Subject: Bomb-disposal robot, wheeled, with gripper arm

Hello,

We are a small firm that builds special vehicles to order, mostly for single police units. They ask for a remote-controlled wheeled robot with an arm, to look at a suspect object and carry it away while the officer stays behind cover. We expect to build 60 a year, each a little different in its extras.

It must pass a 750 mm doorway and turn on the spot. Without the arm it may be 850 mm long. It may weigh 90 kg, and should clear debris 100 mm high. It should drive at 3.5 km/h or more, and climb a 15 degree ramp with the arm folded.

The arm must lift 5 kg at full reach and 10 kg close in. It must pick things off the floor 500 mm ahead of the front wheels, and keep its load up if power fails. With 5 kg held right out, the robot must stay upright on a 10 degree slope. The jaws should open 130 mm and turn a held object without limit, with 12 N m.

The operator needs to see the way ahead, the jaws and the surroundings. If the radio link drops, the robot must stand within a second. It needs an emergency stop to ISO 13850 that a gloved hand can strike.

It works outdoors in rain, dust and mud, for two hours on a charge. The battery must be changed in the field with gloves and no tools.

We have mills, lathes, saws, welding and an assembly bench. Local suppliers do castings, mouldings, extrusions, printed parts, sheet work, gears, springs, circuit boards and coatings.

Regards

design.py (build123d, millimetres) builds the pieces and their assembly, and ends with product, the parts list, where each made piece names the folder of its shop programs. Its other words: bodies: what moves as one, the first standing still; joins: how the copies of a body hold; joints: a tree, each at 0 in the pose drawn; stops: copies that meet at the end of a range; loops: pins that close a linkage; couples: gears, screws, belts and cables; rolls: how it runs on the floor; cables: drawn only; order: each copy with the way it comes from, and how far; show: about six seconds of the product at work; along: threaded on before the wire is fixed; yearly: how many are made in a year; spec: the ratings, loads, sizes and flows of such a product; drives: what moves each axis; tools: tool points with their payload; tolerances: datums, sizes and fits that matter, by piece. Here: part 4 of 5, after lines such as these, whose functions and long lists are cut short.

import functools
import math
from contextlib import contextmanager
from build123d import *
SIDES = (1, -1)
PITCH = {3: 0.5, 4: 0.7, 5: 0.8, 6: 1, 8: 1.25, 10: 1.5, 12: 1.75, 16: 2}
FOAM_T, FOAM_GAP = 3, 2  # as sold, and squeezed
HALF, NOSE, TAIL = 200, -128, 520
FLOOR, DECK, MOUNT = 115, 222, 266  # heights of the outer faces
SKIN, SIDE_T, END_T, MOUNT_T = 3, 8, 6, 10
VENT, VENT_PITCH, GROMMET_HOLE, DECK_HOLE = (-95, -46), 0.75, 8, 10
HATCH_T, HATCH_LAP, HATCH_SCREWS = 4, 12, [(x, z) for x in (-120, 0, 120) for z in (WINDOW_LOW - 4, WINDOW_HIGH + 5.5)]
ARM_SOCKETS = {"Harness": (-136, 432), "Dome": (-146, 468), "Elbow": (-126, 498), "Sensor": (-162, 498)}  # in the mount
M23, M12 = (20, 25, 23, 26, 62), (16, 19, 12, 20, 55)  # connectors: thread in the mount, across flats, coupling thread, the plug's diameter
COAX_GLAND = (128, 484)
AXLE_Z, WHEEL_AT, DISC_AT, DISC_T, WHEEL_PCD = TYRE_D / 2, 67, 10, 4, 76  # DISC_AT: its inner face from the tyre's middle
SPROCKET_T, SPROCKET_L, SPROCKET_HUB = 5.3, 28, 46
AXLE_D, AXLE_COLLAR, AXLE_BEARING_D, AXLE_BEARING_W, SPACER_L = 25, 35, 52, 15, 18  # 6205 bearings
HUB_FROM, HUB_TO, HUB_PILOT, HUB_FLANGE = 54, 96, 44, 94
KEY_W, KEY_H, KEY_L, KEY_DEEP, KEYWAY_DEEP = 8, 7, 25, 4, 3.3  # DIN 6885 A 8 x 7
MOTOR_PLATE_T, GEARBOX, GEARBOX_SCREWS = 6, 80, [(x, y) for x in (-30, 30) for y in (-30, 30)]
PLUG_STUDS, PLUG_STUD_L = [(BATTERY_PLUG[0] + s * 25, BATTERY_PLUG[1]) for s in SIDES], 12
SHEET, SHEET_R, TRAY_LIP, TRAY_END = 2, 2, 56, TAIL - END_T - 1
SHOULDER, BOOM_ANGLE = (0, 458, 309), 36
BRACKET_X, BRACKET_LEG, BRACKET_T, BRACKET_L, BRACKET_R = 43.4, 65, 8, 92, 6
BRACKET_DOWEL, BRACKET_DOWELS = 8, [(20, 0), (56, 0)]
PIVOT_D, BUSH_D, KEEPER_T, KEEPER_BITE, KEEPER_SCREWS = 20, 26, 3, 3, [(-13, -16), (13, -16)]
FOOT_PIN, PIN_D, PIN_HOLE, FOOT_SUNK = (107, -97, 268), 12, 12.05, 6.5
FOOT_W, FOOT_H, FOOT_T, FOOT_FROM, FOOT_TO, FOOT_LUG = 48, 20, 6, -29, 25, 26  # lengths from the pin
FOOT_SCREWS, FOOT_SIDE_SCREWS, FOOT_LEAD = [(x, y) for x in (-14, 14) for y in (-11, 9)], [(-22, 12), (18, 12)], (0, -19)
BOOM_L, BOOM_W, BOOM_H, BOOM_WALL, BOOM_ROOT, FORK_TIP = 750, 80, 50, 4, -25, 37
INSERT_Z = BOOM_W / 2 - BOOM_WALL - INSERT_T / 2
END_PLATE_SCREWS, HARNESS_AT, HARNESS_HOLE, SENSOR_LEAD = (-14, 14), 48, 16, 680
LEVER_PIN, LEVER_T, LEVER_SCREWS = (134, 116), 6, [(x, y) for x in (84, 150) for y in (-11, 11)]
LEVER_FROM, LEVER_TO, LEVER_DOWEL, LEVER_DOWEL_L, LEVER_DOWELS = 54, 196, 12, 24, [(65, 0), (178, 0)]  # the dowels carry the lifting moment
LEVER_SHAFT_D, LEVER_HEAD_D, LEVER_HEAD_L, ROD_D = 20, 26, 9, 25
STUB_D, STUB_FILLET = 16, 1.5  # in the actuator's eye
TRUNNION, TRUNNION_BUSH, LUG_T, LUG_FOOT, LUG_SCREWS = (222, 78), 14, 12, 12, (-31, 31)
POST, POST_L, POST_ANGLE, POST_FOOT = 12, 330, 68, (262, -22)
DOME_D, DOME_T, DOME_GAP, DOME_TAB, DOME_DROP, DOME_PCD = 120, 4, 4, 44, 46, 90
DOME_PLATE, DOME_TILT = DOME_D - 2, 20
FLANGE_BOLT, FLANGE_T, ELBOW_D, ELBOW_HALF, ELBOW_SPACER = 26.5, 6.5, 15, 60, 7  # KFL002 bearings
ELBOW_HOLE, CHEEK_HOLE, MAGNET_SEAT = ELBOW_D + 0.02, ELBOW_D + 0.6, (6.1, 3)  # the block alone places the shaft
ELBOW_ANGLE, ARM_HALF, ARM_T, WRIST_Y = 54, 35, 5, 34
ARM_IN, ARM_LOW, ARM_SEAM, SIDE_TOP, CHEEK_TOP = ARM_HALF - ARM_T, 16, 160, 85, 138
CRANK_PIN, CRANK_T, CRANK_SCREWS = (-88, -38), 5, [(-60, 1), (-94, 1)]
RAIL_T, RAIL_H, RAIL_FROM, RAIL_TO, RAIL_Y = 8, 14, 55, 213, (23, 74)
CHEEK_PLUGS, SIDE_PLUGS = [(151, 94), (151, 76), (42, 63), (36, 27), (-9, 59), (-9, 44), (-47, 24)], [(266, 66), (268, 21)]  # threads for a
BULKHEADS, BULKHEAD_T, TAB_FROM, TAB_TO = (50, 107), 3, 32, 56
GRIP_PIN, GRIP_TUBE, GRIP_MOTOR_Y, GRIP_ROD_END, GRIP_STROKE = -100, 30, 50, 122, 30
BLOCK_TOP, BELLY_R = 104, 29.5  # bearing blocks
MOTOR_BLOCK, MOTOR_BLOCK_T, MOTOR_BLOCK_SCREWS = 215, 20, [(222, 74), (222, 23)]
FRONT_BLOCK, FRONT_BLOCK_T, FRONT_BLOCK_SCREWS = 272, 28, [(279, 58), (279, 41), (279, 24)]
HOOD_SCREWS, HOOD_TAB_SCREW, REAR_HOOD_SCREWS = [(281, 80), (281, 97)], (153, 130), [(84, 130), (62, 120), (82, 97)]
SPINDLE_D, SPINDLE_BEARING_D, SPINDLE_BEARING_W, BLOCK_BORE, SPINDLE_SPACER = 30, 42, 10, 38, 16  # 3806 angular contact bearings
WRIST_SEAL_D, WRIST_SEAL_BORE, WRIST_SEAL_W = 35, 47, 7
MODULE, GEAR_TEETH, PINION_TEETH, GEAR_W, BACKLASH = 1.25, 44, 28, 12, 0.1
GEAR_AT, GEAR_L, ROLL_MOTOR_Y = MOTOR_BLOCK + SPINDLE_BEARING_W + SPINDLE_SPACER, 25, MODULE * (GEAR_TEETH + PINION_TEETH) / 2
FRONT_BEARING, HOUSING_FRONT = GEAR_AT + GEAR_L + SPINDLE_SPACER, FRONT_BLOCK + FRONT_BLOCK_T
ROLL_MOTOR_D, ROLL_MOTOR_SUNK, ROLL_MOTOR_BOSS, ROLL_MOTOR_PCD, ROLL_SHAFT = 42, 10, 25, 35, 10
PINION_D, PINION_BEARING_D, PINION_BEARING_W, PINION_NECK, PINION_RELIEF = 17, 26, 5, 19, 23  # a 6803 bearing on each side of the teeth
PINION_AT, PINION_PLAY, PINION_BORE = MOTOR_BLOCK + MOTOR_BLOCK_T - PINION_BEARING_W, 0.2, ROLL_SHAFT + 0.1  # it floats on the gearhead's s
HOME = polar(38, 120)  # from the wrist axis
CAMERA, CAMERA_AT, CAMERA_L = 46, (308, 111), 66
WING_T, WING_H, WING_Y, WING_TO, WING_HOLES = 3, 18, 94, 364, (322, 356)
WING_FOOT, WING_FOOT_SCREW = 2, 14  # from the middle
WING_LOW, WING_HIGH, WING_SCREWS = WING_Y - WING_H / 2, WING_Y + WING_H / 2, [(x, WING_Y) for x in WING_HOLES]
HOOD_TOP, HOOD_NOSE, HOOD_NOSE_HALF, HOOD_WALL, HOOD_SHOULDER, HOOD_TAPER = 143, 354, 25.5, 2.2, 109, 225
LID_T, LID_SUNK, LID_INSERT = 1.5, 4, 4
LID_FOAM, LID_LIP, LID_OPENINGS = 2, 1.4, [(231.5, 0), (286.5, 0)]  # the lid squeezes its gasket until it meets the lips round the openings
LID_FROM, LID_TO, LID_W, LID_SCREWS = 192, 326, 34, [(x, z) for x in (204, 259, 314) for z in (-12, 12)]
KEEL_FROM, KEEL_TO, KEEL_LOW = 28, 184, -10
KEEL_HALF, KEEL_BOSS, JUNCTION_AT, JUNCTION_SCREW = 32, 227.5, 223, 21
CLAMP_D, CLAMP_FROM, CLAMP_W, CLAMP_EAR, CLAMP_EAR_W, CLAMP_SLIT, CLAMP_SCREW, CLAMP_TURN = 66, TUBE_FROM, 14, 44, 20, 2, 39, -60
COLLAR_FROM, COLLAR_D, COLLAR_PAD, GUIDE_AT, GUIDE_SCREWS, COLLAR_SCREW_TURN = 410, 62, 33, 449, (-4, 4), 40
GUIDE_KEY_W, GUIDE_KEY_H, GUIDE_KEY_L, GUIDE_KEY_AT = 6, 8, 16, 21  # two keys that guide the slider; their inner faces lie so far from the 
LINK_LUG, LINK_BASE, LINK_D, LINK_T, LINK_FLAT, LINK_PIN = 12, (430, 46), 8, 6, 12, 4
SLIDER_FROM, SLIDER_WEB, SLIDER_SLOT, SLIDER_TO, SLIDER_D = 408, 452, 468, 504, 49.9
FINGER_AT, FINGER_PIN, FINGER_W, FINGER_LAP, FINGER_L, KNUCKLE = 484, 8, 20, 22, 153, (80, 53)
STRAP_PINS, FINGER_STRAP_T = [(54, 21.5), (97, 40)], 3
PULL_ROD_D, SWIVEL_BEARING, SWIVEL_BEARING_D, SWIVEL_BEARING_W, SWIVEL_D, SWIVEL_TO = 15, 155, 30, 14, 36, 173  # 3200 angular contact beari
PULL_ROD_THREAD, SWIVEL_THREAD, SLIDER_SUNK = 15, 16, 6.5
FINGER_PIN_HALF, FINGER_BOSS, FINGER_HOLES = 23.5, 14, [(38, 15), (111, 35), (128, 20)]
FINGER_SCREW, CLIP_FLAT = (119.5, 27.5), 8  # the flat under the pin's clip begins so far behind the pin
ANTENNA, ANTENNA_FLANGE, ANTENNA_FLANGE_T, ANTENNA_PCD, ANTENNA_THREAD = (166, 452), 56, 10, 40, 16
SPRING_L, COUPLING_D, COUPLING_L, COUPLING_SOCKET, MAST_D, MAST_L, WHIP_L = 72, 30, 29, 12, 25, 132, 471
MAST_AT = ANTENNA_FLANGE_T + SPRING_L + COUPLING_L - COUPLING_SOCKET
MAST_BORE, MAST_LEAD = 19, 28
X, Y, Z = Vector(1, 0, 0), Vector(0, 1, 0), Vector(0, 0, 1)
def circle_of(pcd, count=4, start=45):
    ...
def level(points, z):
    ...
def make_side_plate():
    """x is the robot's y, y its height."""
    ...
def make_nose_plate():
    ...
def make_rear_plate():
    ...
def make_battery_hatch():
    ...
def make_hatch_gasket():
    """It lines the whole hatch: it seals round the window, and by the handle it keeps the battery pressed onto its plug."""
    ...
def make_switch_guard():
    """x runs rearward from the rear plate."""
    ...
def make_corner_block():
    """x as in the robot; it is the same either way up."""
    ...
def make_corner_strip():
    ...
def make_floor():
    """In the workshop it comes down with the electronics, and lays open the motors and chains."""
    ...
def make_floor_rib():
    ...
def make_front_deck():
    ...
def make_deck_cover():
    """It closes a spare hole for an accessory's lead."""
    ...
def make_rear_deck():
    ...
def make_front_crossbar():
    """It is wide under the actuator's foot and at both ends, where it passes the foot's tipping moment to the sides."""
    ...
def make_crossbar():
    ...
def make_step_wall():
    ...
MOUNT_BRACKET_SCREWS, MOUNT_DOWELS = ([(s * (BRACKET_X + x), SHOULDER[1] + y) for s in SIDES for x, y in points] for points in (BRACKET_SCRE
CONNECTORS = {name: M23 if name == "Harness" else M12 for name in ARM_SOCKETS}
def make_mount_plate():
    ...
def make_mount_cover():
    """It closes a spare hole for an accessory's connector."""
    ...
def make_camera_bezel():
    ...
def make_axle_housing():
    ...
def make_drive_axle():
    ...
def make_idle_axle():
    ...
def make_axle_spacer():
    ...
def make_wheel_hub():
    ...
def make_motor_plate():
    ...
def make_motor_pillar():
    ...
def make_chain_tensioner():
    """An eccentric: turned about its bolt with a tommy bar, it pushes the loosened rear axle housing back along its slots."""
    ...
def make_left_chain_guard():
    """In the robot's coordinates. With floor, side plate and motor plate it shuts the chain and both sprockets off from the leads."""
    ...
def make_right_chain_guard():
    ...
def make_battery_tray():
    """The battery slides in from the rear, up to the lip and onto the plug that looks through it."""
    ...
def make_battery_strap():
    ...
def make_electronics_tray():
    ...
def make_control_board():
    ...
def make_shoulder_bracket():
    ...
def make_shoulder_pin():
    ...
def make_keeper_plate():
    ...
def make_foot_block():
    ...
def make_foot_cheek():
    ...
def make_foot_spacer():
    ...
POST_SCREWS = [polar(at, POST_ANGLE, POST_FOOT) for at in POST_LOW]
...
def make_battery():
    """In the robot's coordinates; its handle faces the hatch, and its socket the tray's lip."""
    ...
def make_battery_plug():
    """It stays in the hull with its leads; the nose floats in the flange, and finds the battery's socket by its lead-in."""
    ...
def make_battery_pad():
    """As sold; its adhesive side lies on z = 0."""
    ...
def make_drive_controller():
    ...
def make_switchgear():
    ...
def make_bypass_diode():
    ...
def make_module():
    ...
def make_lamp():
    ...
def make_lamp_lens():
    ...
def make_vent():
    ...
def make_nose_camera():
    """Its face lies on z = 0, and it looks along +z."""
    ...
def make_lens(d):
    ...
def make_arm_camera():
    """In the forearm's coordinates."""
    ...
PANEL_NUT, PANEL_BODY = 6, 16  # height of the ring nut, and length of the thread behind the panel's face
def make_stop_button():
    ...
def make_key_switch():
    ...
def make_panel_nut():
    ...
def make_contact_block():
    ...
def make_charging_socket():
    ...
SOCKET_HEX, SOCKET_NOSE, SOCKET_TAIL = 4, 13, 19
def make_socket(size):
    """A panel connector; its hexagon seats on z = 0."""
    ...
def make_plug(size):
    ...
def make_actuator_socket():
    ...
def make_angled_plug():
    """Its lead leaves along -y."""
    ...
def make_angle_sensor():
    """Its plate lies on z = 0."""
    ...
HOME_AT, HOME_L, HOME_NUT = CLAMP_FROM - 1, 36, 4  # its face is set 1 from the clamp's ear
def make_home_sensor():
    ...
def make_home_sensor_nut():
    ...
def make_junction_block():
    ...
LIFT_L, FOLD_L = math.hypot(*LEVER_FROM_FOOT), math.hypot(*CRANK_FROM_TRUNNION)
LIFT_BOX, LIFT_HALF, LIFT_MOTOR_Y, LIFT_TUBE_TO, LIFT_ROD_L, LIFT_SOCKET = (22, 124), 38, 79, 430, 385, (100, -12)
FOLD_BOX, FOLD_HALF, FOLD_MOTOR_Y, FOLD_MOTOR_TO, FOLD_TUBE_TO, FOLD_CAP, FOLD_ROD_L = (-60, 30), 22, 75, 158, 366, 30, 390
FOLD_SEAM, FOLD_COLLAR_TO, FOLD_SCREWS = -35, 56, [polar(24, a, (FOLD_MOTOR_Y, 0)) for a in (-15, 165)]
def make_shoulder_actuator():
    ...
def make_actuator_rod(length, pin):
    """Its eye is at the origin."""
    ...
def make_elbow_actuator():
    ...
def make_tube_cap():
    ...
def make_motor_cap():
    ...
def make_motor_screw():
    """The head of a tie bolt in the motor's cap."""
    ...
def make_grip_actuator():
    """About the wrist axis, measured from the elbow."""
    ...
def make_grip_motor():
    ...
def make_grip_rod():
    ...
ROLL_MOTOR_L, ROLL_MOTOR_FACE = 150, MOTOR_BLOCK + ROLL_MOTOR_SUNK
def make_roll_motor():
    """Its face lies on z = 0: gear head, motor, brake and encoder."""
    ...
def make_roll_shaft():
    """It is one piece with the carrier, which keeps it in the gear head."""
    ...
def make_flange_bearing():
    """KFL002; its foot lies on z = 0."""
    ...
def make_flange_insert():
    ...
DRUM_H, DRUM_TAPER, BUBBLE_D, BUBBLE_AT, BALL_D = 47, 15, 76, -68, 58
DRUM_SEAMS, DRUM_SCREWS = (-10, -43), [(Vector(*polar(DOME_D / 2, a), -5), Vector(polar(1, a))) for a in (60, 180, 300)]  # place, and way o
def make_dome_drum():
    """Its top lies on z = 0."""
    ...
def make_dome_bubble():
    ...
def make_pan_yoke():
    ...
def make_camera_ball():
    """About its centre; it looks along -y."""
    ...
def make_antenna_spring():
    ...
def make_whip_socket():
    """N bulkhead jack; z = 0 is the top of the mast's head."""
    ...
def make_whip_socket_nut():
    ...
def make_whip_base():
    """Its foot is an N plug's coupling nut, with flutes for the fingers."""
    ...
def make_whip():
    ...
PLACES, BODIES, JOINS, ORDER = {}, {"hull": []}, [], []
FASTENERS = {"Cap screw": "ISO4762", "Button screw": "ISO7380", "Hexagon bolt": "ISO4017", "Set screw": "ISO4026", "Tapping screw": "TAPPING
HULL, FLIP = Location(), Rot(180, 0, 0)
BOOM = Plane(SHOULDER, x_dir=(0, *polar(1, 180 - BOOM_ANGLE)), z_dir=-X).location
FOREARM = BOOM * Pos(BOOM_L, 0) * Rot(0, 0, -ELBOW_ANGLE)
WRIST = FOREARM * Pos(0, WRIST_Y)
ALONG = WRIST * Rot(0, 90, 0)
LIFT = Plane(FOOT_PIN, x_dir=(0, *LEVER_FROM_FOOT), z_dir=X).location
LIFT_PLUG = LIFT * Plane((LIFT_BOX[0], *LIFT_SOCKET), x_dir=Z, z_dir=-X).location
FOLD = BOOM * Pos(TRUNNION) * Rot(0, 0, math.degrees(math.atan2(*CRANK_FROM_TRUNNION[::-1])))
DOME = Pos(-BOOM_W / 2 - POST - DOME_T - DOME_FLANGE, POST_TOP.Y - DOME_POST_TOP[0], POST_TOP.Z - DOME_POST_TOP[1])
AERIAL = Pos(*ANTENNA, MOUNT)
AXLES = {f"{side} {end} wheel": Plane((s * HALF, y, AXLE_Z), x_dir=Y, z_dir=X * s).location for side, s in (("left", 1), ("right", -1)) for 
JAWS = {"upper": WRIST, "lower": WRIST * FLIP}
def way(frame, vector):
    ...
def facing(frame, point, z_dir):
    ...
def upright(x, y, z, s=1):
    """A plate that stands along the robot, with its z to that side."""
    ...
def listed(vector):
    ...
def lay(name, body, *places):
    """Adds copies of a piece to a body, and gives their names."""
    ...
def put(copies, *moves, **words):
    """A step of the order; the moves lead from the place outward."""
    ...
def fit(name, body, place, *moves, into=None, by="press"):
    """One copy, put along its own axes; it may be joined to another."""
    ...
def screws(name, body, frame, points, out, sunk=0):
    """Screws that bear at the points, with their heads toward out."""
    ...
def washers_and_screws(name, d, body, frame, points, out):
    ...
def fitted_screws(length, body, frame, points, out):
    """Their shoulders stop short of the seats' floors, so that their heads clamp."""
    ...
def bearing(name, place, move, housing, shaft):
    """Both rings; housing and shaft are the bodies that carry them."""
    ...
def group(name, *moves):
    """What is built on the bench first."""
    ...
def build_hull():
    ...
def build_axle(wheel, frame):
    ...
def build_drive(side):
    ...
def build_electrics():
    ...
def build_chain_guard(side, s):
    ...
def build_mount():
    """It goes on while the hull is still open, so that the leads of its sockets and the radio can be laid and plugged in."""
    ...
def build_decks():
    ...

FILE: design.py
def build_wheel(wheel, frame):
    fit("Wheel hub", wheel, frame, Z * 35)
    fit("Axle end washer", wheel, frame * Pos(0, 0, HUB_TO), Z * 10)
    screws("Hexagon bolt M10x25", wheel, frame, [(0, 0, HUB_TO + END_WASHER[2])], Z)
    centre = frame * Pos(0, 0, WHEEL_AT) * Rot(0, 0, 180 * ("front" in wheel))
    put(lay("Rim", wheel, centre) + lay("Tyre", wheel, centre) + lay("Tyre valve", wheel, centre * Rot(0, 0, VALVE_TURN)), way(frame, Z * 100))
    screws("Hexagon bolt M8x16", wheel, centre, level(circle_of(WHEEL_PCD), DISC_AT + DISC_T), Z)


def build_boom():
    foot, side = Pos(*FOOT_PIN[:2], DECK), lambda s, x, y, z: BOOM * Pos(x, y, s * z) * Rot(90 - 90 * s, 0, 0)
    with group("actuator foot", Y * 30):
        fit("Foot block", "hull", foot)
        for s in SIDES:
            fit("Foot cheek", "hull", foot * upright(s * (FOOT_W + FOOT_T) / 2 - FOOT_T / 2, 0, 0), Z * s * 10)
            fitted_screws(12, "hull", foot, [(s * (FOOT_W / 2 + FOOT_T), *p) for p in FOOT_SIDE_SCREWS], X * s)
    screws("Cap screw M6x30", "hull", foot, level(FOOT_SCREWS, FOOT_H - FOOT_SUNK), Z)
    put(lay("Shoulder bracket", "hull", *[Pos(s * BRACKET_X, SHOULDER[1], MOUNT) * Rot(0, 0, 90 - 90 * s) for s in SIDES]), Z * 40)
    washers_and_screws("Cap screw M6x18", 6, "hull", HULL, level(MOUNT_BRACKET_SCREWS, MOUNT + BRACKET_T), Z)
    with group("boom", Z * 120):
        boom = fit("Boom", "boom", BOOM)
        with group("inserts", way(BOOM, -X * 330)):  # the end plate carries them in, and stops them
            put(lay("Boom insert", "boom", *[BOOM * Pos(0, 0, s * INSERT_Z) for s in SIDES]))
            fit("Boom end plate", "boom", BOOM * Plane((BOOM_ROOT, 0, 0), x_dir=Z, z_dir=-X).location, Z * 10)
            screws("Button screw M4x10", "boom", BOOM, [(BOOM_ROOT - SHEET, y, s * INSERT_Z) for s in SIDES for y in END_PLATE_SCREWS], -X)
        for s in SIDES:
            with group(f"shoulder lever {s:+}", way(BOOM, Z * s * 25)):
                lever = fit("Shoulder lever", "boom", BOOM * Pos(0, 0, s * (BOOM_W + LEVER_T) / 2 - LEVER_T / 2))
                for place in LEVER_DOWELS:
                    fit("Lever dowel", "boom", side(s, *place, LEVER_OUT - LEVER_DOWEL_L), -Z * 10, into=lever)
            screws("Button screw M8x20", "boom", BOOM, level(LEVER_SCREWS, s * LEVER_OUT), Z * s)
            with group(f"trunnion lug {s:+}", way(BOOM, Y * 20)):
                lug = fit("Trunnion lug", "boom", BOOM * Pos(TRUNNION[0], BOOM_H / 2, s * INSERT_Z - LUG_T / 2))
                fit("Trunnion bush", "boom", side(s, *TRUNNION, INSERT_Z - LUG_T / 2) * FLIP, Z * 15, into=lug)
            screws("Cap screw M6x30", "boom", BOOM, [(TRUNNION[0] + x, BOOM_H / 2 + LUG_FOOT, s * INSERT_Z) for x in LUG_SCREWS], Y)
            for x in SIDES:
                fit("Clinch stud", "boom", side(s, BOOM_L + x * FLANGE_BOLT, 0, BOOM_W / 2 - BOOM_WALL), -Z * 24, into=boom)
        sleeve = fit("Shoulder sleeve", "boom", BOOM * Pos(0, 0, -BOOM_W / 2), Z * 85, into=boom)
        for s in SIDES:
            fit("Shoulder bush", "boom", side(s, 0, 0, BOOM_W / 2), Z * 22, into=sleeve)
        fit("Harness grommet", "boom", facing(BOOM, (HARNESS_AT, BOOM_H / 2, 0), Y), Z * 12)
        fit("Boom grommet", "boom", BOOM * Pos(SENSOR_LEAD, 0, BOOM_W / 2), Z * 12)
        put([c for name in ("Elbow actuator", "Elbow actuator tube cap", "Elbow actuator motor cap") for c in lay(name, "elbow actuator", FOLD)]
            + lay("Elbow actuator screw", "elbow actuator", *[facing(FOLD, (FOLD_MOTOR_TO + 2, *p), X) for p in FOLD_SCREWS])
            + lay("Elbow actuator rod", "elbow rod", FOLD * Pos(FOLD_L, 0)), way(BOOM, Y * 130))
        for s in SIDES:
            fit("Trunnion screw", "elbow actuator", side(s, *TRUNNION, FOLD_HALF), Z * 35)
    fit("Shoulder pin", "hull", upright(*SHOULDER), Z * 120)
    for s in SIDES:
        keeper = upright(s * (BRACKET_X + BRACKET_T), *SHOULDER[1:], s)
        fit("Keeper plate", "hull", keeper, -Y * 4, Z * 20)
        screws("Button screw M4x8", "hull", keeper, level(KEEPER_SCREWS, KEEPER_T), Z)

    put(lay("Shoulder actuator", "shoulder actuator", LIFT) + lay("Shoulder actuator socket", "shoulder actuator", LIFT_PLUG) + lay("Shoulder actuator rod", "shoulder rod", LIFT * Pos(LIFT_L, 0)), Z * 120)
    pin = upright(*FOOT_PIN)
    put(lay("Foot spacer", "hull", *[pin * Rot(turn, 0, 0) * Pos(0, 0, FOOT_LUG / 2 + 0.1) for turn in (0, 180)]), -Y * 50)
    pin_with_nut("Foot pin", "hull", pin * Pos(0, 0, -FOOT_W / 2 - FOOT_T), 60)
    shaft = BOOM * Pos(LEVER_PIN) * FLIP
    fit("Lever sleeve", "boom", shaft * Pos(0, 0, LEVER_OUT + 0.3), -Y * 40)
    fit("Lever shaft", "boom", shaft, -Z * 200)
    nut_on("boom", shaft * Pos(0, 0, EYE_OUT), 10)
    fit("Shoulder actuator plug", "shoulder actuator", LIFT_PLUG, Z * 15)


def nut_on(body, place, d):
    fit(f"Washer M{d}", body, place, Z * 20)
    fit(f"Lock nut M{d}", body, place * Pos(0, 0, WASHER[d][2]), Z * 20)


def pin_with_nut(name, body, place, length):
    fit(name, body, place, Z * (length + 20))
    nut_on(body, place * FLIP, 10)


def build_wrist_drive():
    on = lambda z, y=0: ALONG * Pos(0, y, z)
    front = fit("Front block", "forearm", on(FRONT_BLOCK))
    pinion_rings = [(bearing("Pinion bearing", on(FRONT_BLOCK, ROLL_MOTOR_Y), -Z * 10, "forearm", "roll pinion"), front)]
    rings = [(bearing("Spindle bearing", on(FRONT_BEARING), Z * 20, "forearm", "wrist"), front)]
    fit("Wrist seal", "forearm", on(HOUSING_FRONT) * FLIP, -Z * 12, into=front)
    fit("Home sensor", "forearm", ALONG * Pos(*HOME, HOME_AT), Z * 36)
    fit("Home sensor nut", "forearm", ALONG * Pos(*HOME, FRONT_BLOCK - HOME_NUT), -Z * 8)
    spindle = fit("Wrist spindle", "wrist", ALONG, Z * 100)
    fit("Spindle spacer", "wrist", on(GEAR_AT + GEAR_L), -Z * 85)
    fit("Parallel key", "wrist", ALONG * Plane((SPINDLE_D / 2 - KEY_DEEP, 0, GEAR_AT + GEAR_L / 2), x_dir=Z, z_dir=X).location, Z * 10)
    fit("Roll gear", "wrist", on(GEAR_AT), -Z * 60)
    fit("Spindle spacer", "wrist", on(GEAR_AT - SPINDLE_SPACER), -Z * 40)
    with group("roll drive", way(ALONG, -Z * 50)):
        face, mesh = on(ROLL_MOTOR_FACE, ROLL_MOTOR_Y), Rot(0, 0, 180 / PINION_TEETH)
        block = fit("Motor block", "forearm", on(MOTOR_BLOCK))
        rings.append((bearing("Spindle bearing", on(MOTOR_BLOCK), -Z * 12, "forearm", "wrist"), block))
        pinion_rings.append((bearing("Pinion bearing", on(PINION_AT, ROLL_MOTOR_Y), Z * 10, "forearm", "roll pinion"), block))
        put(lay("Roll motor", "forearm", face) + lay("Roll motor shaft", "roll pinion", face * mesh), way(ALONG, -Z * 45))
        screws("Cap screw M4x16", "forearm", face, level(circle_of(ROLL_MOTOR_PCD), MOTOR_BLOCK_T - ROLL_MOTOR_SUNK), Z)
        pinion = fit("Roll pinion", "roll pinion", on(PINION_AT, ROLL_MOTOR_Y) * mesh, Z * 30)
        junction = FOREARM * Plane((JUNCTION_AT, BLOCK_TOP, 0), x_dir=Z, z_dir=Y).location
        fit("Junction block", "forearm", junction, Z * 10)
        screws("Cap screw M3x8", "forearm", junction, [(s * JUNCTION_SCREW, 0, 2) for s in SIDES], Z)
    fit("Spindle circlip", "wrist", on(MOTOR_BLOCK) * FLIP * Rot(0, 0, 90), Z * 12)
    for shaft, pairs in ((spindle, rings), (pinion, pinion_rings)):
        JOINS.extend(join for (outer, inner), housing in pairs for join in ([outer, housing, "press"], [inner, shaft, "press"]))

    with group("grip drive", way(ALONG, -Z * 400)):
        put(lay("Grip actuator", "forearm", WRIST) + lay("Grip actuator motor", "forearm", WRIST) + lay("Grip actuator rod", "grip rod", ALONG))
        fit("Grip actuator pin", "forearm", WRIST * Pos(GRIP_PIN, 0), Z * 50)
        for x in BULKHEADS:
            fit("Bulkhead", "forearm", on(x - BULKHEAD_T / 2), Z * 100)
        swivel = fit("Swivel housing", "grip rod", ALONG, Z * 20)
        with group("pull rod", way(ALONG, Z * 30)):
            rod = fit("Pull rod", "slider", ALONG)
            fit("Stop collar", "slider", ALONG, -Z * 40)
            outer, inner = bearing("Swivel bearing", on(SWIVEL_BEARING), -Z * 26, "grip rod", "slider")
            nut_on("slider", on(SWIVEL_BEARING) * FLIP, 8)
        fit("Swivel circlip", "grip rod", on(SWIVEL_FRONT), Z * 300)
        JOINS.extend([[outer, swivel, "press"], [inner, rod, "press"]])


def build_forearm():
    plate = lambda s, half, t: FOREARM * Pos(0, 0, s * (half + t / 2) - t / 2)
    with group("forearm", way(BOOM, X * 200)):
        build_wrist_drive()
        fit("Elbow block", "forearm", FOREARM, -Y * 40)
        for s in SIDES:
            with group(f"forearm wall {s:+}", way(FOREARM, Z * s * 30)):
                fit("Elbow cheek", "forearm", plate(s, ARM_IN, ARM_T))
                put(lay("Forearm rail", "forearm", *[FOREARM * Pos(0, y, s * (ARM_IN - RAIL_T / 2)) for y in RAIL_Y]), way(FOREARM, -Z * s * 10))
                fit("Forearm side", "forearm", plate(s, ARM_IN, ARM_T), Z * s * 10)
                screws("Button screw M4x12", "forearm", FOREARM, level(CHEEK_RAIL_SCREWS + SIDE_RAIL_SCREWS, s * ARM_HALF), Z * s)
            screws("Button screw M4x12", "forearm", FOREARM, level(MOTOR_BLOCK_SCREWS + FRONT_BLOCK_SCREWS, s * ARM_HALF), Z * s)
            washers_and_screws("Button screw M6x16", 6, "forearm", FOREARM, [(GRIP_PIN, WRIST_Y, s * ARM_HALF)], Z * s)
            fit("Crank plate", "forearm", plate(s, ARM_HALF, CRANK_T), Z * s * 10)
            fitted_screws(16, "forearm", FOREARM, level(CRANK_SCREWS, s * (ARM_HALF + CRANK_T)), Z * s)
            screws("Button screw M3x4", "forearm", FOREARM, level(CHEEK_PLUGS + SIDE_PLUGS, s * ARM_HALF), Z * s)
        put(lay("Camera bracket", "forearm", *[FOREARM * Pos(0, WING_Y) * Rot(turn, 0, 0) for turn in (0, 180)]), way(FOREARM, X * 20))
        screws("Cap screw M4x10", "forearm", FOREARM, [(HOUSING_FRONT + WING_T, WING_Y, s * WING_FOOT_SCREW) for s in SIDES], X)
        put(lay("Arm camera", "forearm", FOREARM) + lay("Arm camera lens", "forearm", facing(FOREARM, (CAMERA_AT[0] + CAMERA_L - 5, CAMERA_AT[1], 0), X)), way(FOREARM, Y * 30))
        for s in SIDES:
            screws("Button screw M3x8", "forearm", FOREARM, level(WING_SCREWS, s * (CAMERA / 2 + WING_T)), Z * s)

    for turn in (0, 180):
        fit("Elbow spacer", "forearm", FOREARM * Rot(turn, 0, 0) * Pos(0, 0, ARM_HALF), Z * 20)
    shaft = fit("Elbow shaft", "forearm", FOREARM, Z * 130)
    screws("Set screw M6x10", "forearm", FOREARM, [(ELBOW_FLAT[1] + 10, 0, 0)], X)
    fit("Sensor magnet", "forearm", FOREARM * Pos(0, 0, ELBOW_HALF - MAGNET_SEAT[1]), Z * 8, into=shaft, by="glue")
    for s in SIDES:
        foot = BOOM * Pos(BOOM_L, 0) * Rot(90 - 90 * s, 0, 0) * Pos(0, 0, BOOM_W / 2)
        put(lay("Elbow bearing", "boom", foot) + lay("Elbow bearing insert", "forearm", foot * Rot(0, 0, 90)), way(foot, Z * 25))
        screws("Set screw M4x4", "forearm", foot, [(0, ELBOW_D / 2 + 4, INSERT_SCREW)], Y)
        put(lay("Sensor standoff" if s > 0 else "Lock nut M6", "boom", *[foot * Pos(x * FLANGE_BOLT, 0, FLANGE_T) for x in SIDES]), way(foot, Z * 15))
    sensor = BOOM * Pos(BOOM_L, 0, BOOM_W / 2 + FLANGE_T + SENSOR_STANDOFF)
    fit("Angle sensor", "boom", sensor, Z * 10)
    screws("Button screw M6x8", "boom", sensor, [(x * FLANGE_BOLT, 0, SENSOR_T) for x in SIDES], Z)
    pin = FOREARM * Pos(CRANK_PIN)
    put(lay("Crank spacer", "forearm", *[pin * Rot(turn, 0, 0) * Pos(0, 0, ROD_D / 2 + 0.1) for turn in (0, 180)]), way(FOREARM, Vector(-50, -20, 0)))
    pin_with_nut("Crank pin", "forearm", pin * FLIP * Pos(0, 0, -ARM_HALF - CRANK_T), 80)


def build_covers():
    fit("Keel", "forearm", FOREARM, -Y * 20)
    screws("Cap screw M4x16", "forearm", FOREARM, [(x, KEEL_SEAT, z) for x, z in KEEL_BOLTS], -Y, KEEL_SEAT - KEEL_LOW)
    screws("Cap screw M3x10", "forearm", FOREARM, [(KEEL_BOSS, WRIST_Y - BELLY_R - 4.5, 0)], -Y)
    with group("front hood", way(FOREARM, Y * 130)):
        hood = fit("Front hood", "forearm", FOREARM)
        inserts = put(lay("Threaded insert", "forearm", *[facing(FOREARM, (x, HOOD_TOP - LID_SUNK, z), Y) for x, z in LID_SCREWS]), way(FOREARM, Y * 10))
        JOINS.extend([insert, hood, "press"] for insert in inserts)  # knurled and set hot
    fit("Rear hood", "forearm", FOREARM, Y * 100)
    for s in SIDES:
        screws("Button screw M3x12", "forearm", FOREARM, level(HOOD_SCREWS, s * ARM_HALF), Z * s)
        screws("Tapping screw 2.9x13", "forearm", FOREARM, level(REAR_HOOD_SCREWS + [HOOD_TAB_SCREW], s * ARM_HALF), Z * s)
    recess = FOREARM * Plane((0, HOOD_TOP - LID_SUNK, 0), x_dir=X, z_dir=Y).location
    fit("Lid gasket", "forearm", recess, Z * 10, into=hood, by="glue")
    fit("Hood lid", "forearm", recess * Pos(0, 0, LID_LIP), Z * 10)
    screws("Button screw M3x6", "forearm", recess, level(LID_SCREWS, LID_LIP + LID_T), Z)


def build_gripper():
    place = ALONG * Pos(0, 0, CLAMP_FROM) * Rot(0, 0, CLAMP_TURN)
    with group("wrist tube", way(ALONG, Z * 160)):
        tube = fit("Wrist tube", "wrist", ALONG, into="Wrist spindle-1", by="clamp")
        fit("Wrist clamp", "wrist", place, -Z * 20, into=tube, by="clamp")
        fit("Lug collar", "wrist", ALONG, Z * 55)
        for frame in JAWS.values():
            fit("Guide key", "wrist", frame * Plane((GUIDE_AT, GUIDE_KEY_AT, 0), x_dir=X, z_dir=Y).location, -Z * 15, X * 30)
            screws("Button screw M3x8", "wrist", frame, [(GUIDE_AT + x, COLLAR_PAD, 0) for x in GUIDE_SCREWS], Y)
        screws("Button screw M4x5", "wrist", ALONG, [COLLAR_SCREW_WAY * (COLLAR_D / 2) + Z * GUIDE_AT], COLLAR_SCREW_WAY)
    screws("Cap screw M5x20", "wrist", place, [(CLAMP_SCREW, -CLAMP_EAR_W / 2, CLAMP_W / 2)], -Y)
    fit("Slider", "slider", ALONG, Z * 60)
    screws("Cap screw M6x20", "slider", ALONG, [(0, 0, SLIDER_SLOT - SLIDER_SUNK)], Z)  # against a spanner on the pull rod's flats
    for jaw, frame in JAWS.items():
        finger, (start, end) = frame * Pos(FINGER_AT, 0), [Vector(p) for p in STRAP_PINS]
        with group(f"{jaw} finger", way(frame, Y * 50)):
            piece = fit("Finger", f"{jaw} finger", finger)
            fit("Finger pad", f"{jaw} finger", finger, -Y * 15, into=piece, by="glue")
            for s in SIDES:
                fit("Finger strap", f"{jaw} finger", finger * Plane((start + end) / 2 + Z * s * FINGER_W / 2, x_dir=end - start, z_dir=Z * s).location, Z * 10)
                screws("Button screw M4x10", f"{jaw} finger", finger, level(STRAP_PINS, s * (FINGER_W / 2 + FINGER_STRAP_T)), Z * s)
            screws("Button screw M4x6", f"{jaw} finger", finger, level([FINGER_SCREW], -FINGER_W / 2), -Z)
    clipped_pin("Finger pin", "Finger pin clip", "slider", WRIST * Pos(FINGER_AT, 0, -FINGER_PIN_HALF) * Rot(0, 0, 180), 2 * FINGER_PIN_HALF)
    for jaw, frame in JAWS.items():
        base, knuckle, left = Vector(LINK_BASE), Vector(KNUCKLE) + X * FINGER_AT, 1 if jaw == "upper" else -1
        for s in SIDES:
            fit("Grip link", f"{jaw} links", frame * Plane((base + knuckle) / 2 + Z * s * (LINK_SPAN - LINK_T) / 2, x_dir=Z * s, z_dir=knuckle - base).location, X * 15)
        for end in (base, knuckle):
            clipped_pin("Link pin", "Link pin clip", f"{jaw} links", frame * Pos(end) * Rot(90 - 90 * left, 0, 0) * Pos(0, 0, -LINK_SPAN / 2), LINK_SPAN)


def clipped_pin(pin, clip, body, place, grip):
    fit(pin, body, place, -Z * (grip + 8))
    fit(clip, body, place * Pos(0, 0, grip + 0.02), -X * 10)


def build_dome_and_antenna():
    fit("Camera post", "boom", BOOM * Pos(*POST_FOOT, (BOOM_W + POST) / 2) * Rot(0, 0, POST_ANGLE), Z * 20)
    screws("Button screw M4x25", "boom", BOOM, level(POST_SCREWS, BOOM_W / 2 + POST), Z)
    with group("dome", -X * 20):
        ball = DOME * Pos(0, 0, BUBBLE_AT) * Rot(DOME_TILT, 0, 0)
        put(lay("Dome drum", "boom", DOME) + lay("Dome bubble", "boom", DOME) + lay("Dome pan yoke", "pan", DOME) + lay("Dome camera ball", "tilt", ball)
            + lay("Dome lens", "tilt", facing(ball, (0, 6 - BALL_D / 2, 0), -Y)))
        for place, out in DRUM_SCREWS:
            screws("Button screw M3x4", "boom", DOME, [place], out)
        fit("Dome bracket", "boom", DOME, Z * 50)
        screws("Button screw M4x10", "boom", DOME, level(DOME_HOLES, DOME_T), Z)
    screws("Button screw M4x16", "boom", DOME, [(DOME_FLANGE + DOME_T + POST, *p) for p in DOME_SCREWS], X)

    up = lambda z: AERIAL * Pos(0, 0, z)
    fit("Antenna flange", "hull", AERIAL, Z * 10)
    screws("Cap screw M4x16", "hull", AERIAL, level(circle_of(ANTENNA_PCD), ANTENNA_FLANGE_T), Z)
    fit("Antenna spring", "hull", up(ANTENNA_FLANGE_T), Z * 15)
    low = fit("Mast coupling", "hull", up(ANTENNA_FLANGE_T + SPRING_L), Z * 20)
    mast = fit("Mast", "hull", up(MAST_AT) * Rot(0, 0, COAX_TURN), Z * 20, into=low, by="glue")
    fit("Mast grommet", "hull", facing(up(MAST_AT) * Rot(0, 0, COAX_TURN), (MAST_D / 2, 0, MAST_LEAD), X), Z * 10)
    with group("mast head", Z * 35):  # the socket comes with its coaxial lead, whose SMB plug passes the mast's hole and the gland
        head = fit("Mast head", "hull", up(WHIP_AT) * FLIP)
        fit("Whip socket", "hull", up(WHIP_AT), -Z * 50)
        fit("Whip socket nut", "hull", up(WHIP_AT), Z * 20)
    JOINS.append([head, mast, "glue"])
    put(lay("Whip base", "hull", up(WHIP_AT)) + lay("Whip", "hull", up(WHIP_AT)), Z * 20)


def plug_in():
    for name, place in ARM_SOCKETS.items():
        fit(f"{name} plug", "hull", Pos(*place, MOUNT), Z * 15)
    fit("Battery", "hull", HULL, Y * 240)
    face = Pos(0, TAIL + FOAM_GAP, 0) * Plane.XZ.location  # of the hatch; z points into the hull
    with group("hatch", Y * 20):
        hatch = fit("Battery hatch", "hull", face * Pos(0, 0, -HATCH_T))
        fit("Hatch gasket", "hull", face, Z * 10, into=hatch, by="glue")
    screws("Thumb screw M4x12", "hull", face, level(HATCH_SCREWS, -HATCH_T), -Z)


WHIP_AT = MAST_AT + MAST_L + COUPLING_L - COUPLING_SOCKET
COAX_TURN = math.degrees(math.atan2(COAX_GLAND[1] - ANTENNA[1], COAX_GLAND[0] - ANTENNA[0]))

build_hull()
for wheel, frame in AXLES.items():
    build_axle(wheel, frame)
build_drive("left")
build_drive("right")
build_electrics()
build_chain_guard("left", 1)
build_chain_guard("right", -1)
build_mount()
build_decks()
for wheel, frame in AXLES.items():
    build_wheel(wheel, frame)
build_boom()
build_forearm()
build_gripper()
build_covers()
build_dome_and_antenna()
plug_in()


def copies(name, piece):
    return [place * piece for place in PLACES[name]]


if __name__ == "__main__":
    assembly = Compound(children=[
        *copies("Floor", make_floor()),  # Floor
        *copies("Side plate", make_side_plate()),  # Side plate
        *copies("Corner block", make_corner_block()),  # Corner block
        *copies("Nose plate", make_nose_plate()),  # Nose plate
        *copies("Corner strip", make_corner_strip()),  # Corner strip
        *copies("Rear plate", make_rear_plate()),  # Rear plate
        *copies("Switch guard", make_switch_guard()),  # Switch guard
        *copies("Axle housing", make_axle_housing()),  # Axle housing
        *copies("Axle bearing outer ring", make_outer_ring(33.6, AXLE_BEARING_D, AXLE_BEARING_W)),  # Axle bearing outer ring
        *copies("Axle bearing inner ring", make_inner_ring(AXLE_D, 33.6, AXLE_BEARING_W)),  # Axle bearing inner ring
        *copies("Axle spacer", make_axle_spacer()),  # Axle spacer
        *copies("Housing circlip", make_circlip(55, 2, 4.7, 6.7, -1)),  # Housing circlip
        *copies("Axle seal", make_lip_seal(AXLE_COLLAR, AXLE_BEARING_D, 7)),  # Axle seal
        *copies("Drive axle", make_drive_axle()),  # Drive axle
        *copies("Parallel key", make_parallel_key()),  # Parallel key
        *copies("Sprocket", make_sprocket()),  # Sprocket
        *copies("Axle circlip", make_circlip(23.9, 1.2, 3, 4.4, 1)),  # Axle circlip
        *copies("Idle axle", make_idle_axle()),  # Idle axle
        *copies("Drive chain", make_chain()),  # Drive chain
        *copies("Chain tensioner", make_chain_tensioner()),  # Chain tensioner
        *copies("Tensioner washer", make_washer(*TENSIONER_WASHER)),  # Tensioner washer
        *copies("Motor plate", make_motor_plate()),  # Motor plate
        *copies("Motor pillar", make_motor_pillar()),  # Motor pillar
        *copies("Drive motor", make_drive_motor()),  # Drive motor
        *copies("Drive motor output", make_drive_output()),  # Drive motor output
        *copies("Video encoder", make_module()),  # Video encoder
        *copies("Nose camera", make_nose_camera()),  # Nose camera
        *copies("Nose camera lens", make_lens(14)),  # Nose camera lens
        *copies("Camera bezel", make_camera_bezel()),  # Camera bezel
        *copies("Rubber mount", make_rubber_buffer()),  # Rubber mount
        *copies("Electronics tray", make_electronics_tray()),  # Electronics tray
        *copies("Board standoff", make_board_standoff()),  # Board standoff
        *copies("Control board", make_control_board()),  # Control board
        *copies("Drive controller", make_drive_controller()),  # Drive controller
        *copies("Contactor", make_switchgear()),  # Contactor
        *copies("Bypass diode", make_bypass_diode()),  # Bypass diode
        *copies("Main fuse", make_switchgear()),  # Main fuse
        *copies("Floor rib", make_floor_rib()),  # Floor rib
        *copies("Battery tray", make_battery_tray()),  # Battery tray
        *copies("Battery", make_battery()),  # Battery
        *copies("Battery strap", make_battery_strap()),  # Battery strap
        *copies("Battery pad", make_battery_pad()),  # Battery pad
        *copies("Battery plug", make_battery_plug()),  # Battery plug
        *copies("Plug stud", make_stud(4, PLUG_STUD_L)),  # Plug stud
        *copies("Battery hatch", make_battery_hatch()),  # Battery hatch
        *copies("Hatch gasket", make_hatch_gasket()),  # Hatch gasket
        *copies("Stop button", make_stop_button()),  # Stop button
        *copies("Stop button nut", make_panel_nut()),  # Stop button nut
        *copies("Stop button contacts", make_contact_block()),  # Stop button contacts
        *copies("Key switch", make_key_switch()),  # Key switch
        *copies("Key switch nut", make_panel_nut()),  # Key switch nut

        *copies("Key switch contacts", make_contact_block()),  # Key switch contacts
        *copies("Charging socket", make_charging_socket()),  # Charging socket
        *copies("Left chain guard", make_left_chain_guard()),  # Left chain guard
        *copies("Right chain guard", make_right_chain_guard()),  # Right chain guard
        *copies("Clinch nut", make_clinch_nut()),  # Clinch nut
        *copies("Front crossbar", make_front_crossbar()),  # Front crossbar
        *copies("Crossbar", make_crossbar()),  # Crossbar
        *copies("Step wall", make_step_wall()),  # Step wall
        *copies("Front deck", make_front_deck()),  # Front deck
        *copies("Deck grommet", make_grommet(DECK_HOLE, SKIN, 3)),  # Deck grommet
        *copies("Foot grommet", make_grommet(DECK_HOLE, SKIN, 8)),  # Foot grommet
        *copies("Vent", make_vent()),  # Vent
        *copies("Deck cover", make_deck_cover()),  # Deck cover
        *copies("Rear deck", make_rear_deck()),  # Rear deck
        *copies("Lamp", make_lamp()),  # Lamp
        *copies("Lamp lens", make_lamp_lens()),  # Lamp lens
        *copies("Mount plate", make_mount_plate()),  # Mount plate
        *copies("Mount cover", make_mount_cover()),  # Mount cover
        *copies("Radio", make_module()),  # Radio
        *copies("Gland M12", make_gland(12, 15, 22, 6)),  # Gland M12
        *copies("Harness socket", make_socket(M23)),  # Harness socket
        *copies("Harness plug", make_plug(M23)),  # Harness plug
        *copies("Dome socket", make_socket(M12)),  # Dome socket
        *copies("Dome plug", make_plug(M12)),  # Dome plug
        *copies("Elbow socket", make_socket(M12)),  # Elbow socket
        *copies("Elbow plug", make_plug(M12)),  # Elbow plug
        *copies("Sensor socket", make_socket(M12)),  # Sensor socket
        *copies("Sensor plug", make_plug(M12)),  # Sensor plug
        *copies("Wheel hub", make_wheel_hub()),  # Wheel hub
        *copies("Axle end washer", make_washer(*END_WASHER)),  # Axle end washer
        *copies("Rim", make_rim()),  # Rim
        *copies("Tyre", make_tyre()),  # Tyre
        *copies("Tyre valve", make_valve()),  # Tyre valve
        *copies("Foot block", make_foot_block()),  # Foot block
        *copies("Foot cheek", make_foot_cheek()),  # Foot cheek
        *copies("Shoulder bracket", make_shoulder_bracket()),  # Shoulder bracket
        *copies("Bracket dowel", make_dowel(BRACKET_DOWEL, 2 * BRACKET_T)),  # Bracket dowel
        *copies("Boom", make_boom()),  # Boom
        *copies("Boom insert", make_boom_insert()),  # Boom insert
        *copies("Shoulder sleeve", make_shoulder_sleeve()),  # Shoulder sleeve
        *copies("Shoulder bush", make_flanged_bush(PIVOT_D + 0.02, BUSH_D, 20, 32, 3)),  # Shoulder bush
        *copies("Shoulder lever", make_shoulder_lever()),  # Shoulder lever
        *copies("Lever dowel", make_dowel(LEVER_DOWEL, LEVER_DOWEL_L)),  # Lever dowel
        *copies("Trunnion lug", make_trunnion_lug()),  # Trunnion lug
        *copies("Trunnion bush", make_flanged_bush(PIN_D + 0.04, TRUNNION_BUSH, 12, 20, 0.9)),  # Trunnion bush
        *copies("Clinch stud", make_stud(6, STUD_L)),  # Clinch stud
        *copies("Boom end plate", make_boom_end_plate()),  # Boom end plate
        *copies("Harness grommet", make_grommet(HARNESS_HOLE, BOOM_WALL, 12)),  # Harness grommet
        *copies("Boom grommet", make_grommet(GROMMET_HOLE, BOOM_WALL, 3.5)),  # Boom grommet
        *copies("Elbow actuator", make_elbow_actuator()),  # Elbow actuator
        *copies("Elbow actuator tube cap", make_tube_cap()),  # Elbow actuator tube cap
        *copies("Elbow actuator motor cap", make_motor_cap()),  # Elbow actuator motor cap
        *copies("Elbow actuator screw", make_motor_screw()),  # Elbow actuator screw
        *copies("Elbow actuator rod", make_actuator_rod(FOLD_ROD_L, PIN_D)),  # Elbow actuator rod
        *copies("Trunnion screw", make_shoulder_screw(16)),  # Trunnion screw
        *copies("Shoulder pin", make_shoulder_pin()),  # Shoulder pin
        *copies("Keeper plate", make_keeper_plate()),  # Keeper plate
        *copies("Shoulder actuator", make_shoulder_actuator()),  # Shoulder actuator
        *copies("Shoulder actuator socket", make_actuator_socket()),  # Shoulder actuator socket
        *copies("Shoulder actuator plug", make_angled_plug()),  # Shoulder actuator plug
        *copies("Shoulder actuator rod", make_actuator_rod(LIFT_ROD_L, STUB_D)),  # Shoulder actuator rod
        *copies("Foot spacer", make_foot_spacer()),  # Foot spacer
        *copies("Foot pin", make_shoulder_screw(60)),  # Foot pin
        *copies("Lever sleeve", make_lever_sleeve()),  # Lever sleeve
        *copies("Lever shaft", make_lever_shaft()),  # Lever shaft
        *copies("Front block", make_front_block()),  # Front block
        *copies("Spindle bearing outer ring", make_angular_outer_ring(35, SPINDLE_BEARING_D, SPINDLE_BEARING_W)),  # Spindle bearing outer ring
        *copies("Spindle bearing inner ring", make_angular_inner_ring(SPINDLE_D, 35, SPINDLE_BEARING_W)),  # Spindle bearing inner ring
        *copies("Wrist seal", make_lip_seal(WRIST_SEAL_D, WRIST_SEAL_BORE, WRIST_SEAL_W)),  # Wrist seal
        *copies("Home sensor", make_home_sensor()),  # Home sensor
        *copies("Home sensor nut", make_home_sensor_nut()),  # Home sensor nut
        *copies("Wrist spindle", make_wrist_spindle()),  # Wrist spindle
        *copies("Spindle spacer", make_spindle_spacer()),  # Spindle spacer
        *copies("Roll gear", make_roll_gear()),  # Roll gear
        *copies("Motor block", make_motor_block()),  # Motor block
        *copies("Roll motor", make_roll_motor()),  # Roll motor
        *copies("Roll motor shaft", make_roll_shaft()),  # Roll motor shaft
        *copies("Roll pinion", make_roll_pinion()),  # Roll pinion
        *copies("Pinion bearing outer ring", make_outer_ring(19.9, PINION_BEARING_D, PINION_BEARING_W)),  # Pinion bearing outer ring
        *copies("Pinion bearing inner ring", make_inner_ring(PINION_D, 19.9, PINION_BEARING_W)),  # Pinion bearing inner ring
        *copies("Junction block", make_junction_block()),  # Junction block
        *copies("Spindle circlip", make_circlip(28.6, 1.5, 3.5, 5, 1)),  # Spindle circlip
        *copies("Grip actuator", make_grip_actuator()),  # Grip actuator
        *copies("Grip actuator motor", make_grip_motor()),  # Grip actuator motor
        *copies("Grip actuator rod", make_grip_rod()),  # Grip actuator rod
        *copies("Grip actuator pin", make_grip_actuator_pin()),  # Grip actuator pin
        *copies("Bulkhead", make_bulkhead()),  # Bulkhead
        *copies("Swivel housing", make_swivel_housing()),  # Swivel housing
        *copies("Pull rod", make_pull_rod()),  # Pull rod
        *copies("Stop collar", make_stop_collar()),  # Stop collar
        *copies("Swivel bearing outer ring", make_angular_outer_ring(17.7, SWIVEL_BEARING_D, SWIVEL_BEARING_W)),  # Swivel bearing outer ring
        *copies("Swivel bearing inner ring", make_angular_inner_ring(10, 17.7, SWIVEL_BEARING_W)),  # Swivel bearing inner ring
        *copies("Swivel circlip", make_circlip(31.4, 1.2, 3, 4.8, -1)),  # Swivel circlip
        *copies("Elbow block", make_elbow_block()),  # Elbow block
        *copies("Elbow cheek", make_elbow_cheek()),  # Elbow cheek
        *copies("Forearm rail", make_forearm_rail()),  # Forearm rail
        *copies("Forearm side", make_forearm_side()),  # Forearm side
        *copies("Crank plate", make_crank_plate()),  # Crank plate
        *copies("Camera bracket", make_camera_bracket()),  # Camera bracket
        *copies("Arm camera", make_arm_camera()),  # Arm camera
        *copies("Arm camera lens", make_lens(28)),  # Arm camera lens
        *copies("Elbow spacer", make_elbow_spacer()),  # Elbow spacer
        *copies("Elbow shaft", make_elbow_shaft()),  # Elbow shaft
        *copies("Sensor magnet", make_magnet()),  # Sensor magnet
        *copies("Elbow bearing", make_flange_bearing()),  # Elbow bearing
        *copies("Elbow bearing insert", make_flange_insert()),  # Elbow bearing insert
        *copies("Sensor standoff", make_sensor_standoff()),  # Sensor standoff
        *copies("Angle sensor", make_angle_sensor()),  # Angle sensor
        *copies("Crank spacer", make_crank_spacer()),  # Crank spacer
        *copies("Crank pin", make_shoulder_screw(80)),  # Crank pin
        *copies("Keel", make_keel()),  # Keel
        *copies("Front hood", make_front_hood()),  # Front hood
        *copies("Threaded insert", make_threaded_insert()),  # Threaded insert
        *copies("Rear hood", make_rear_hood()),  # Rear hood
        *copies("Hood lid", make_hood_lid()),  # Hood lid
        *copies("Lid gasket", make_lid_gasket()),  # Lid gasket
        *copies("Wrist tube", make_wrist_tube()),  # Wrist tube
        *copies("Wrist clamp", make_wrist_clamp()),  # Wrist clamp
        *copies("Lug collar", make_lug_collar()),  # Lug collar
        *copies("Guide key", make_guide_key()),  # Guide key
        *copies("Slider", make_slider()),  # Slider
        *copies("Finger", make_finger()),  # Finger
        *copies("Finger pad", make_finger_pad()),  # Finger pad
        *copies("Finger strap", make_finger_strap()),  # Finger strap
        *copies("Finger pin", make_finger_pin()),  # Finger pin
        *copies("Finger pin clip", make_e_clip(6, 12, 0.7)),  # Finger pin clip
        *copies("Grip link", make_grip_link()),  # Grip link
        *copies("Link pin", make_link_pin()),  # Link pin
        *copies("Link pin clip", make_e_clip(3.2, 7, 0.6)),  # Link pin clip
        *copies("Camera post", make_camera_post()),  # Camera post
        *copies("Dome drum", make_dome_drum()),  # Dome drum
        *copies("Dome bubble", make_dome_bubble()),  # Dome bubble
        *copies("Dome pan yoke", make_pan_yoke()),  # Dome pan yoke
        *copies("Dome camera ball", make_camera_ball()),  # Dome camera ball
        *copies("Dome lens", make_lens(20)),  # Dome lens
        *copies("Dome bracket", make_dome_bracket()),  # Dome bracket
        *copies("Antenna flange", make_antenna_flange()),  # Antenna flange
        *copies("Antenna spring", make_antenna_spring()),  # Antenna spring
        *copies("Mast coupling", make_mast_coupling()),  # Mast coupling
        *copies("Mast", make_mast()),  # Mast
        *copies("Mast grommet", make_grommet(GROMMET_HOLE, 4, 4.2)),  # Mast grommet
        *copies("Mast head", make_mast_head()),  # Mast head
        *copies("Whip socket", make_whip_socket()),  # Whip socket
        *copies("Whip socket nut", make_whip_socket_nut()),  # Whip socket nut
        *copies("Whip base", make_whip_base()),  # Whip base
        *copies("Whip", make_whip()),  # Whip
        *copies("Button screw M3x4", make_button_screw(3, 4)),  # Button screw M3x4
        *copies("Button screw M3x6", make_button_screw(3, 6)),  # Button screw M3x6
        *copies("Button screw M3x8", make_button_screw(3, 8)),  # Button screw M3x8
        *copies("Button screw M3x10", make_button_screw(3, 10)),  # Button screw M3x10
        *copies("Button screw M3x12", make_button_screw(3, 12)),  # Button screw M3x12
        *copies("Button screw M3x16", make_button_screw(3, 16)),  # Button screw M3x16
        *copies("Button screw M4x5", make_button_screw(4, 5)),  # Button screw M4x5
        *copies("Button screw M4x6", make_button_screw(4, 6)),  # Button screw M4x6
        *copies("Button screw M4x8", make_button_screw(4, 8)),  # Button screw M4x8
        *copies("Button screw M4x10", make_button_screw(4, 10)),  # Button screw M4x10
        *copies("Button screw M4x12", make_button_screw(4, 12)),  # Button screw M4x12
        *copies("Button screw M4x16", make_button_screw(4, 16)),  # Button screw M4x16
        *copies("Button screw M4x20", make_button_screw(4, 20)),  # Button screw M4x20
        *copies("Button screw M4x25", make_button_screw(4, 25)),  # Button screw M4x25
        *copies("Button screw M5x16", make_button_screw(5, 16)),  # Button screw M5x16
        *copies("Button screw M5x20", make_button_screw(5, 20)),  # Button screw M5x20
        *copies("Button screw M6x8", make_button_screw(6, 8)),  # Button screw M6x8
        *copies("Button screw M6x16", make_button_screw(6, 16)),  # Button screw M6x16
        *copies("Button screw M6x20", make_button_screw(6, 20)),  # Button screw M6x20
        *copies("Button screw M8x20", make_button_screw(8, 20)),  # Button screw M8x20
        *copies("Cap screw M3x5", make_cap_screw(3, 5)),  # Cap screw M3x5
        *copies("Cap screw M3x6", make_cap_screw(3, 6)),  # Cap screw M3x6
        *copies("Cap screw M3x8", make_cap_screw(3, 8)),  # Cap screw M3x8
        *copies("Cap screw M3x10", make_cap_screw(3, 10)),  # Cap screw M3x10
        *copies("Cap screw M4x6", make_cap_screw(4, 6)),  # Cap screw M4x6
        *copies("Cap screw M4x10", make_cap_screw(4, 10)),  # Cap screw M4x10
        *copies("Cap screw M4x16", make_cap_screw(4, 16)),  # Cap screw M4x16
        *copies("Cap screw M4x35", make_cap_screw(4, 35)),  # Cap screw M4x35
        *copies("Cap screw M5x20", make_cap_screw(5, 20)),  # Cap screw M5x20
        *copies("Cap screw M6x16", make_cap_screw(6, 16)),  # Cap screw M6x16
        *copies("Cap screw M6x18", make_cap_screw(6, 18)),  # Cap screw M6x18
        *copies("Cap screw M6x20", make_cap_screw(6, 20)),  # Cap screw M6x20
        *copies("Cap screw M6x30", make_cap_screw(6, 30)),  # Cap screw M6x30
        *copies("Fitted screw 6x12", make_fitted_screw(12)),  # Fitted screw 6x12
        *copies("Fitted screw 6x16", make_fitted_screw(16)),  # Fitted screw 6x16
        *copies("Hexagon bolt M8x16", make_hex_bolt(8, 16)),  # Hexagon bolt M8x16
        *copies("Hexagon bolt M8x20", make_hex_bolt(8, 20)),  # Hexagon bolt M8x20
        *copies("Hexagon bolt M10x25", make_hex_bolt(10, 25)),  # Hexagon bolt M10x25
        *copies("Lock nut M4", make_lock_nut(4)),  # Lock nut M4
        *copies("Lock nut M5", make_lock_nut(5)),  # Lock nut M5
        *copies("Lock nut M6", make_lock_nut(6)),  # Lock nut M6
        *copies("Lock nut M8", make_lock_nut(8)),  # Lock nut M8
        *copies("Lock nut M10", make_lock_nut(10)),  # Lock nut M10
        *copies("Set screw M4x4", make_set_screw(4, 4)),  # Set screw M4x4
        *copies("Set screw M6x8", make_set_screw(6, 8)),  # Set screw M6x8
        *copies("Set screw M6x10", make_set_screw(6, 10)),  # Set screw M6x10
        *copies("Tapping screw 2.9x13", make_tapping_screw(13)),  # Tapping screw 2.9x13
        *copies("Thumb screw M4x12", make_thumb_screw()),  # Thumb screw M4x12
        *copies("Washer M6", make_washer(*WASHER[6])),  # Washer M6
        *copies("Washer M8", make_washer(*WASHER[8])),  # Washer M8
        *copies("Washer M10", make_washer(*WASHER[10])),  # Washer M10
    ])

# ---------------------------------------------------------------- pieces

ALU, SHEET_ALU, STEEL, STAINLESS, BRASS = "aluminium 6061-T6", "aluminium 5052-H32", "steel C45", "stainless steel 304", "brass C360"
HARD_ALU, ALLOY_STEEL = "aluminium 7075-T6", "alloy steel 42CrMo4"  # the steel is bought quenched and tempered
GREY, BLACK, BRIGHT, PALE = "#3b3d42 paint", "#1c1c1e paint", "aluminium", "#dcdad2 paint"
MADE = [
    (ALU, GREY, ["Side plate", "Nose plate", "Rear plate", "Corner strip", "Step wall", "Mount plate", "Camera bezel", "Antenna flange", "Switch guard"]),
    (SHEET_ALU, GREY, ["Floor", "Front deck", "Rear deck", "Battery hatch", "Deck cover", "Mount cover"]),
    (ALU, BRIGHT, ["Corner block", "Front crossbar", "Crossbar", "Axle housing", "Motor plate", "Motor pillar", "Boom insert", "Forearm rail", "Bulkhead", "Motor block", "Swivel housing",
                   "Mast", "Foot spacer", "Crank spacer", "Floor rib", "Chain tensioner"]),
    (SHEET_ALU, BRIGHT, ["Battery tray", "Battery strap", "Electronics tray", "Left chain guard", "Right chain guard"]),
    (ALU, BLACK, ["Shoulder bracket", "Boom"]),
    (ALU, "#1c1c1e anodised aluminium", ["Foot block", "Trunnion lug", "Elbow cheek", "Forearm side", "Elbow block", "Front block", "Wrist tube", "Lug collar"]),
    (ALU, "#d9d1b8 anodised aluminium", ["Finger"]),
    (HARD_ALU, "#d9d1b8 anodised aluminium", ["Wrist clamp"]),
    (HARD_ALU, "#1c1c1e anodised aluminium", ["Camera post"]),
    (SHEET_ALU, BLACK, ["Boom end plate", "Dome bracket", "Camera bracket", "Hood lid"]),
    (STEEL, "steel", ["Drive axle", "Idle axle", "Axle spacer", "Spindle spacer", "Roll gear", "Roll pinion"]),
    (HARD_ALU, BRIGHT, ["Wheel hub"]),
    (ALLOY_STEEL, "zinc steel", ["Lever shaft"]),
    (ALLOY_STEEL, "nickel", ["Link pin", "Finger pin"]),
    ("structural steel S355", BLACK, ["Shoulder lever"]),
    (STAINLESS, "stainless steel", ["Foot cheek", "Keeper plate", "Crank plate", "Finger strap"]),
    ("stainless steel 303", "stainless steel", ["Shoulder pin", "Shoulder sleeve", "Elbow shaft", "Elbow spacer", "Grip actuator pin", "Wrist spindle", "Pull rod", "Grip link", "Guide key", "Stop collar"]),
    (BRASS, "brass", ["Lever sleeve", "Slider", "Mast coupling", "Mast head"]),
    ("foam", "black foam", ["Hatch gasket", "Lid gasket"]),  # closed-cell EPDM, self-adhesive
    ("rubber", "black rubber", ["Finger pad"]),  # nitrile sheet
    ("PA12", BLACK, ["Front hood", "Rear hood", "Keel"]),
    ("FR4", "green plastic", ["Control board"]),
]


def thread(male, d, start, end, pitch=None):
    return {"male": male, "d": d, "pitch": pitch or PITCH[d], "from": listed(start), "to": listed(end)}


def tapped(d, depth, direction, points):
    return [thread(False, d, p, Vector(p) + direction * depth) for p in points]


def stud(d, start, end, pitch=None):
    return [thread(True, d, (0, 0, start), (0, 0, end), pitch)]


def unit(bought, *parts):
    """The pieces of one bought unit: name, material, finish, grams and threads."""
    return {name: {"bought": bought, "material": material, "finish": finish, "grams": grams, **({"threads": threads[0]} if threads else {})} for name, material, finish, grams, *threads in parts}


def panel_control(bought, name, finish, grams):
    return unit(bought, (name, "PA6", finish, grams, stud(22, -0.5, -13, 1.5)), (f"{name} nut", "PA6", "grey plastic", 4, [thread(False, 22, (0, 0, 0), (0, 0, PANEL_NUT), 1.5)]),
                (f"{name} contacts", "PA6", "grey plastic", 28))


def shoulder_screw(name, length, finish, grams):
    return unit(f"shoulder screw 12 x {length}, M10, ISO 7379, 12.9", (name, "alloy steel 12.9", finish, grams, stud(10, -3, -16)))


def fitted_screw(length, grams):
    return unit(f"shoulder screw 6 x {length}, M5, ISO 7379, 12.9", (f"Fitted screw 6x{length}", "alloy steel 12.9", "blackened steel", grams, stud(5, -2.4, -9.5)))


def coupling_thread(male, d):
    return [thread(male, d, (0, 0, SOCKET_HEX), (0, 0, SOCKET_NOSE if male else SOCKET_NOSE + 2), 1)]


def connector(name, poles, socket_grams, plug_grams):
    mount, flats, d = CONNECTORS[name][:3]
    return {**unit(f"panel connector M{d}, {poles}, with leads, mounting thread M{mount} x 1.5, IP67", (f"{name} socket", "brass", "nickel", socket_grams, stud(mount, 0, -MOUNT_T, 1.5) + coupling_thread(True, d))),
            **unit(f"cable plug M{d}, {poles}, straight, wired by hand, IP67", (f"{name} plug", "PA6", "black plastic", plug_grams, coupling_thread(False, d)))}


BRIGHT_SCREWS = [f"Button screw {size}" for size in ("M3x4", "M3x6", "M3x8", "M3x12", "M4x6", "M4x10")]
RUBBER, SPRING_STEEL = ("rubber", "black rubber"), ("spring steel", "blackened steel")
BOUGHT = {
    **{name: {"bought": f"{FASTENERS[name.rsplit(' ', 1)[0]]} {name.split()[-1]}", "finish": "blackened steel" if name.startswith(("Cap", "Button", "Set")) and name not in BRIGHT_SCREWS else "zinc steel"}
       for name in PLACES if name.rsplit(" ", 1)[0] in FASTENERS},
    **{f"{name} bearing {ring} ring": {"bought": f"BEARING {size}"} for name, size in (("Axle", 6205), ("Pinion", 6803)) for ring in ("outer", "inner")},
    "Gland M12": {"bought": "GLAND M12", "finish": "black plastic"},
    "Lever dowel": {"bought": f"ISO2338 {LEVER_DOWEL}x{LEVER_DOWEL_L}"}, "Bracket dowel": {"bought": f"ISO2338 {BRACKET_DOWEL}x{2 * BRACKET_T}"},
    "Clinch stud": {"bought": f"STUD M6x{STUD_L}"}, "Plug stud": {"bought": f"STUD M4x{PLUG_STUD_L}"}, "Clinch nut": {"bought": "CLINCH M4"}, "Threaded insert": {"bought": "INSERT M3x4"},
    "Sensor magnet": {"bought": "MAGNET 6x3"}, "Link pin clip": {"bought": "DIN6799 3.2"}, "Finger pin clip": {"bought": "DIN6799 6"},
    **unit("pneumatic wheel 13 x 5.00-6, snow tread, pressed steel rim with eight bolt holes, 130 kg", ("Tyre", "rubber", "#28282a rubber", 1750), ("Rim", "steel", "#b0b0ac paint", 1250), ("Tyre valve", *RUBBER, 10)),
    **unit("brushed gear motor 24 V 300 W, bevel-planetary gearbox 46:1, hollow shaft 25, spring-applied brake, encoder",
           ("Drive motor", "steel and aluminium", "black paint", 4300, tapped(6, 14, -Z, level(GEARBOX_SCREWS, 0))), ("Drive motor output", "steel", "steel", 320)),
    **unit("sprocket 06B-1, 20 teeth, bore 25, keyway 8", ("Sprocket", "steel C45", "steel", 290, tapped(6, 7, -X, [(SPROCKET_HUB / 2, 0, SPROCKET_L / 2)]))),
    **unit("roller chain 06B-1, simplex, 98 pitches", ("Drive chain", "steel", "grey steel", 382)),
    **unit("parallel key DIN 6885 A 8 x 7 x 25", ("Parallel key", "steel C45", "steel", 10)),
    **unit("shaft circlip DIN 471 25 x 1.2, groove 23.9 x 1.3", ("Axle circlip", *SPRING_STEEL, 1.8)),
    **unit("shaft circlip DIN 471 30 x 1.5, groove 28.6 x 1.6", ("Spindle circlip", *SPRING_STEEL, 3.3)),
    **unit("bore circlip DIN 472 52 x 2, groove 55 x 2.15", ("Housing circlip", *SPRING_STEEL, 8.8)),
    **unit("bore circlip DIN 472 30 x 1.2, groove 31.4 x 1.3", ("Swivel circlip", *SPRING_STEEL, 2)),
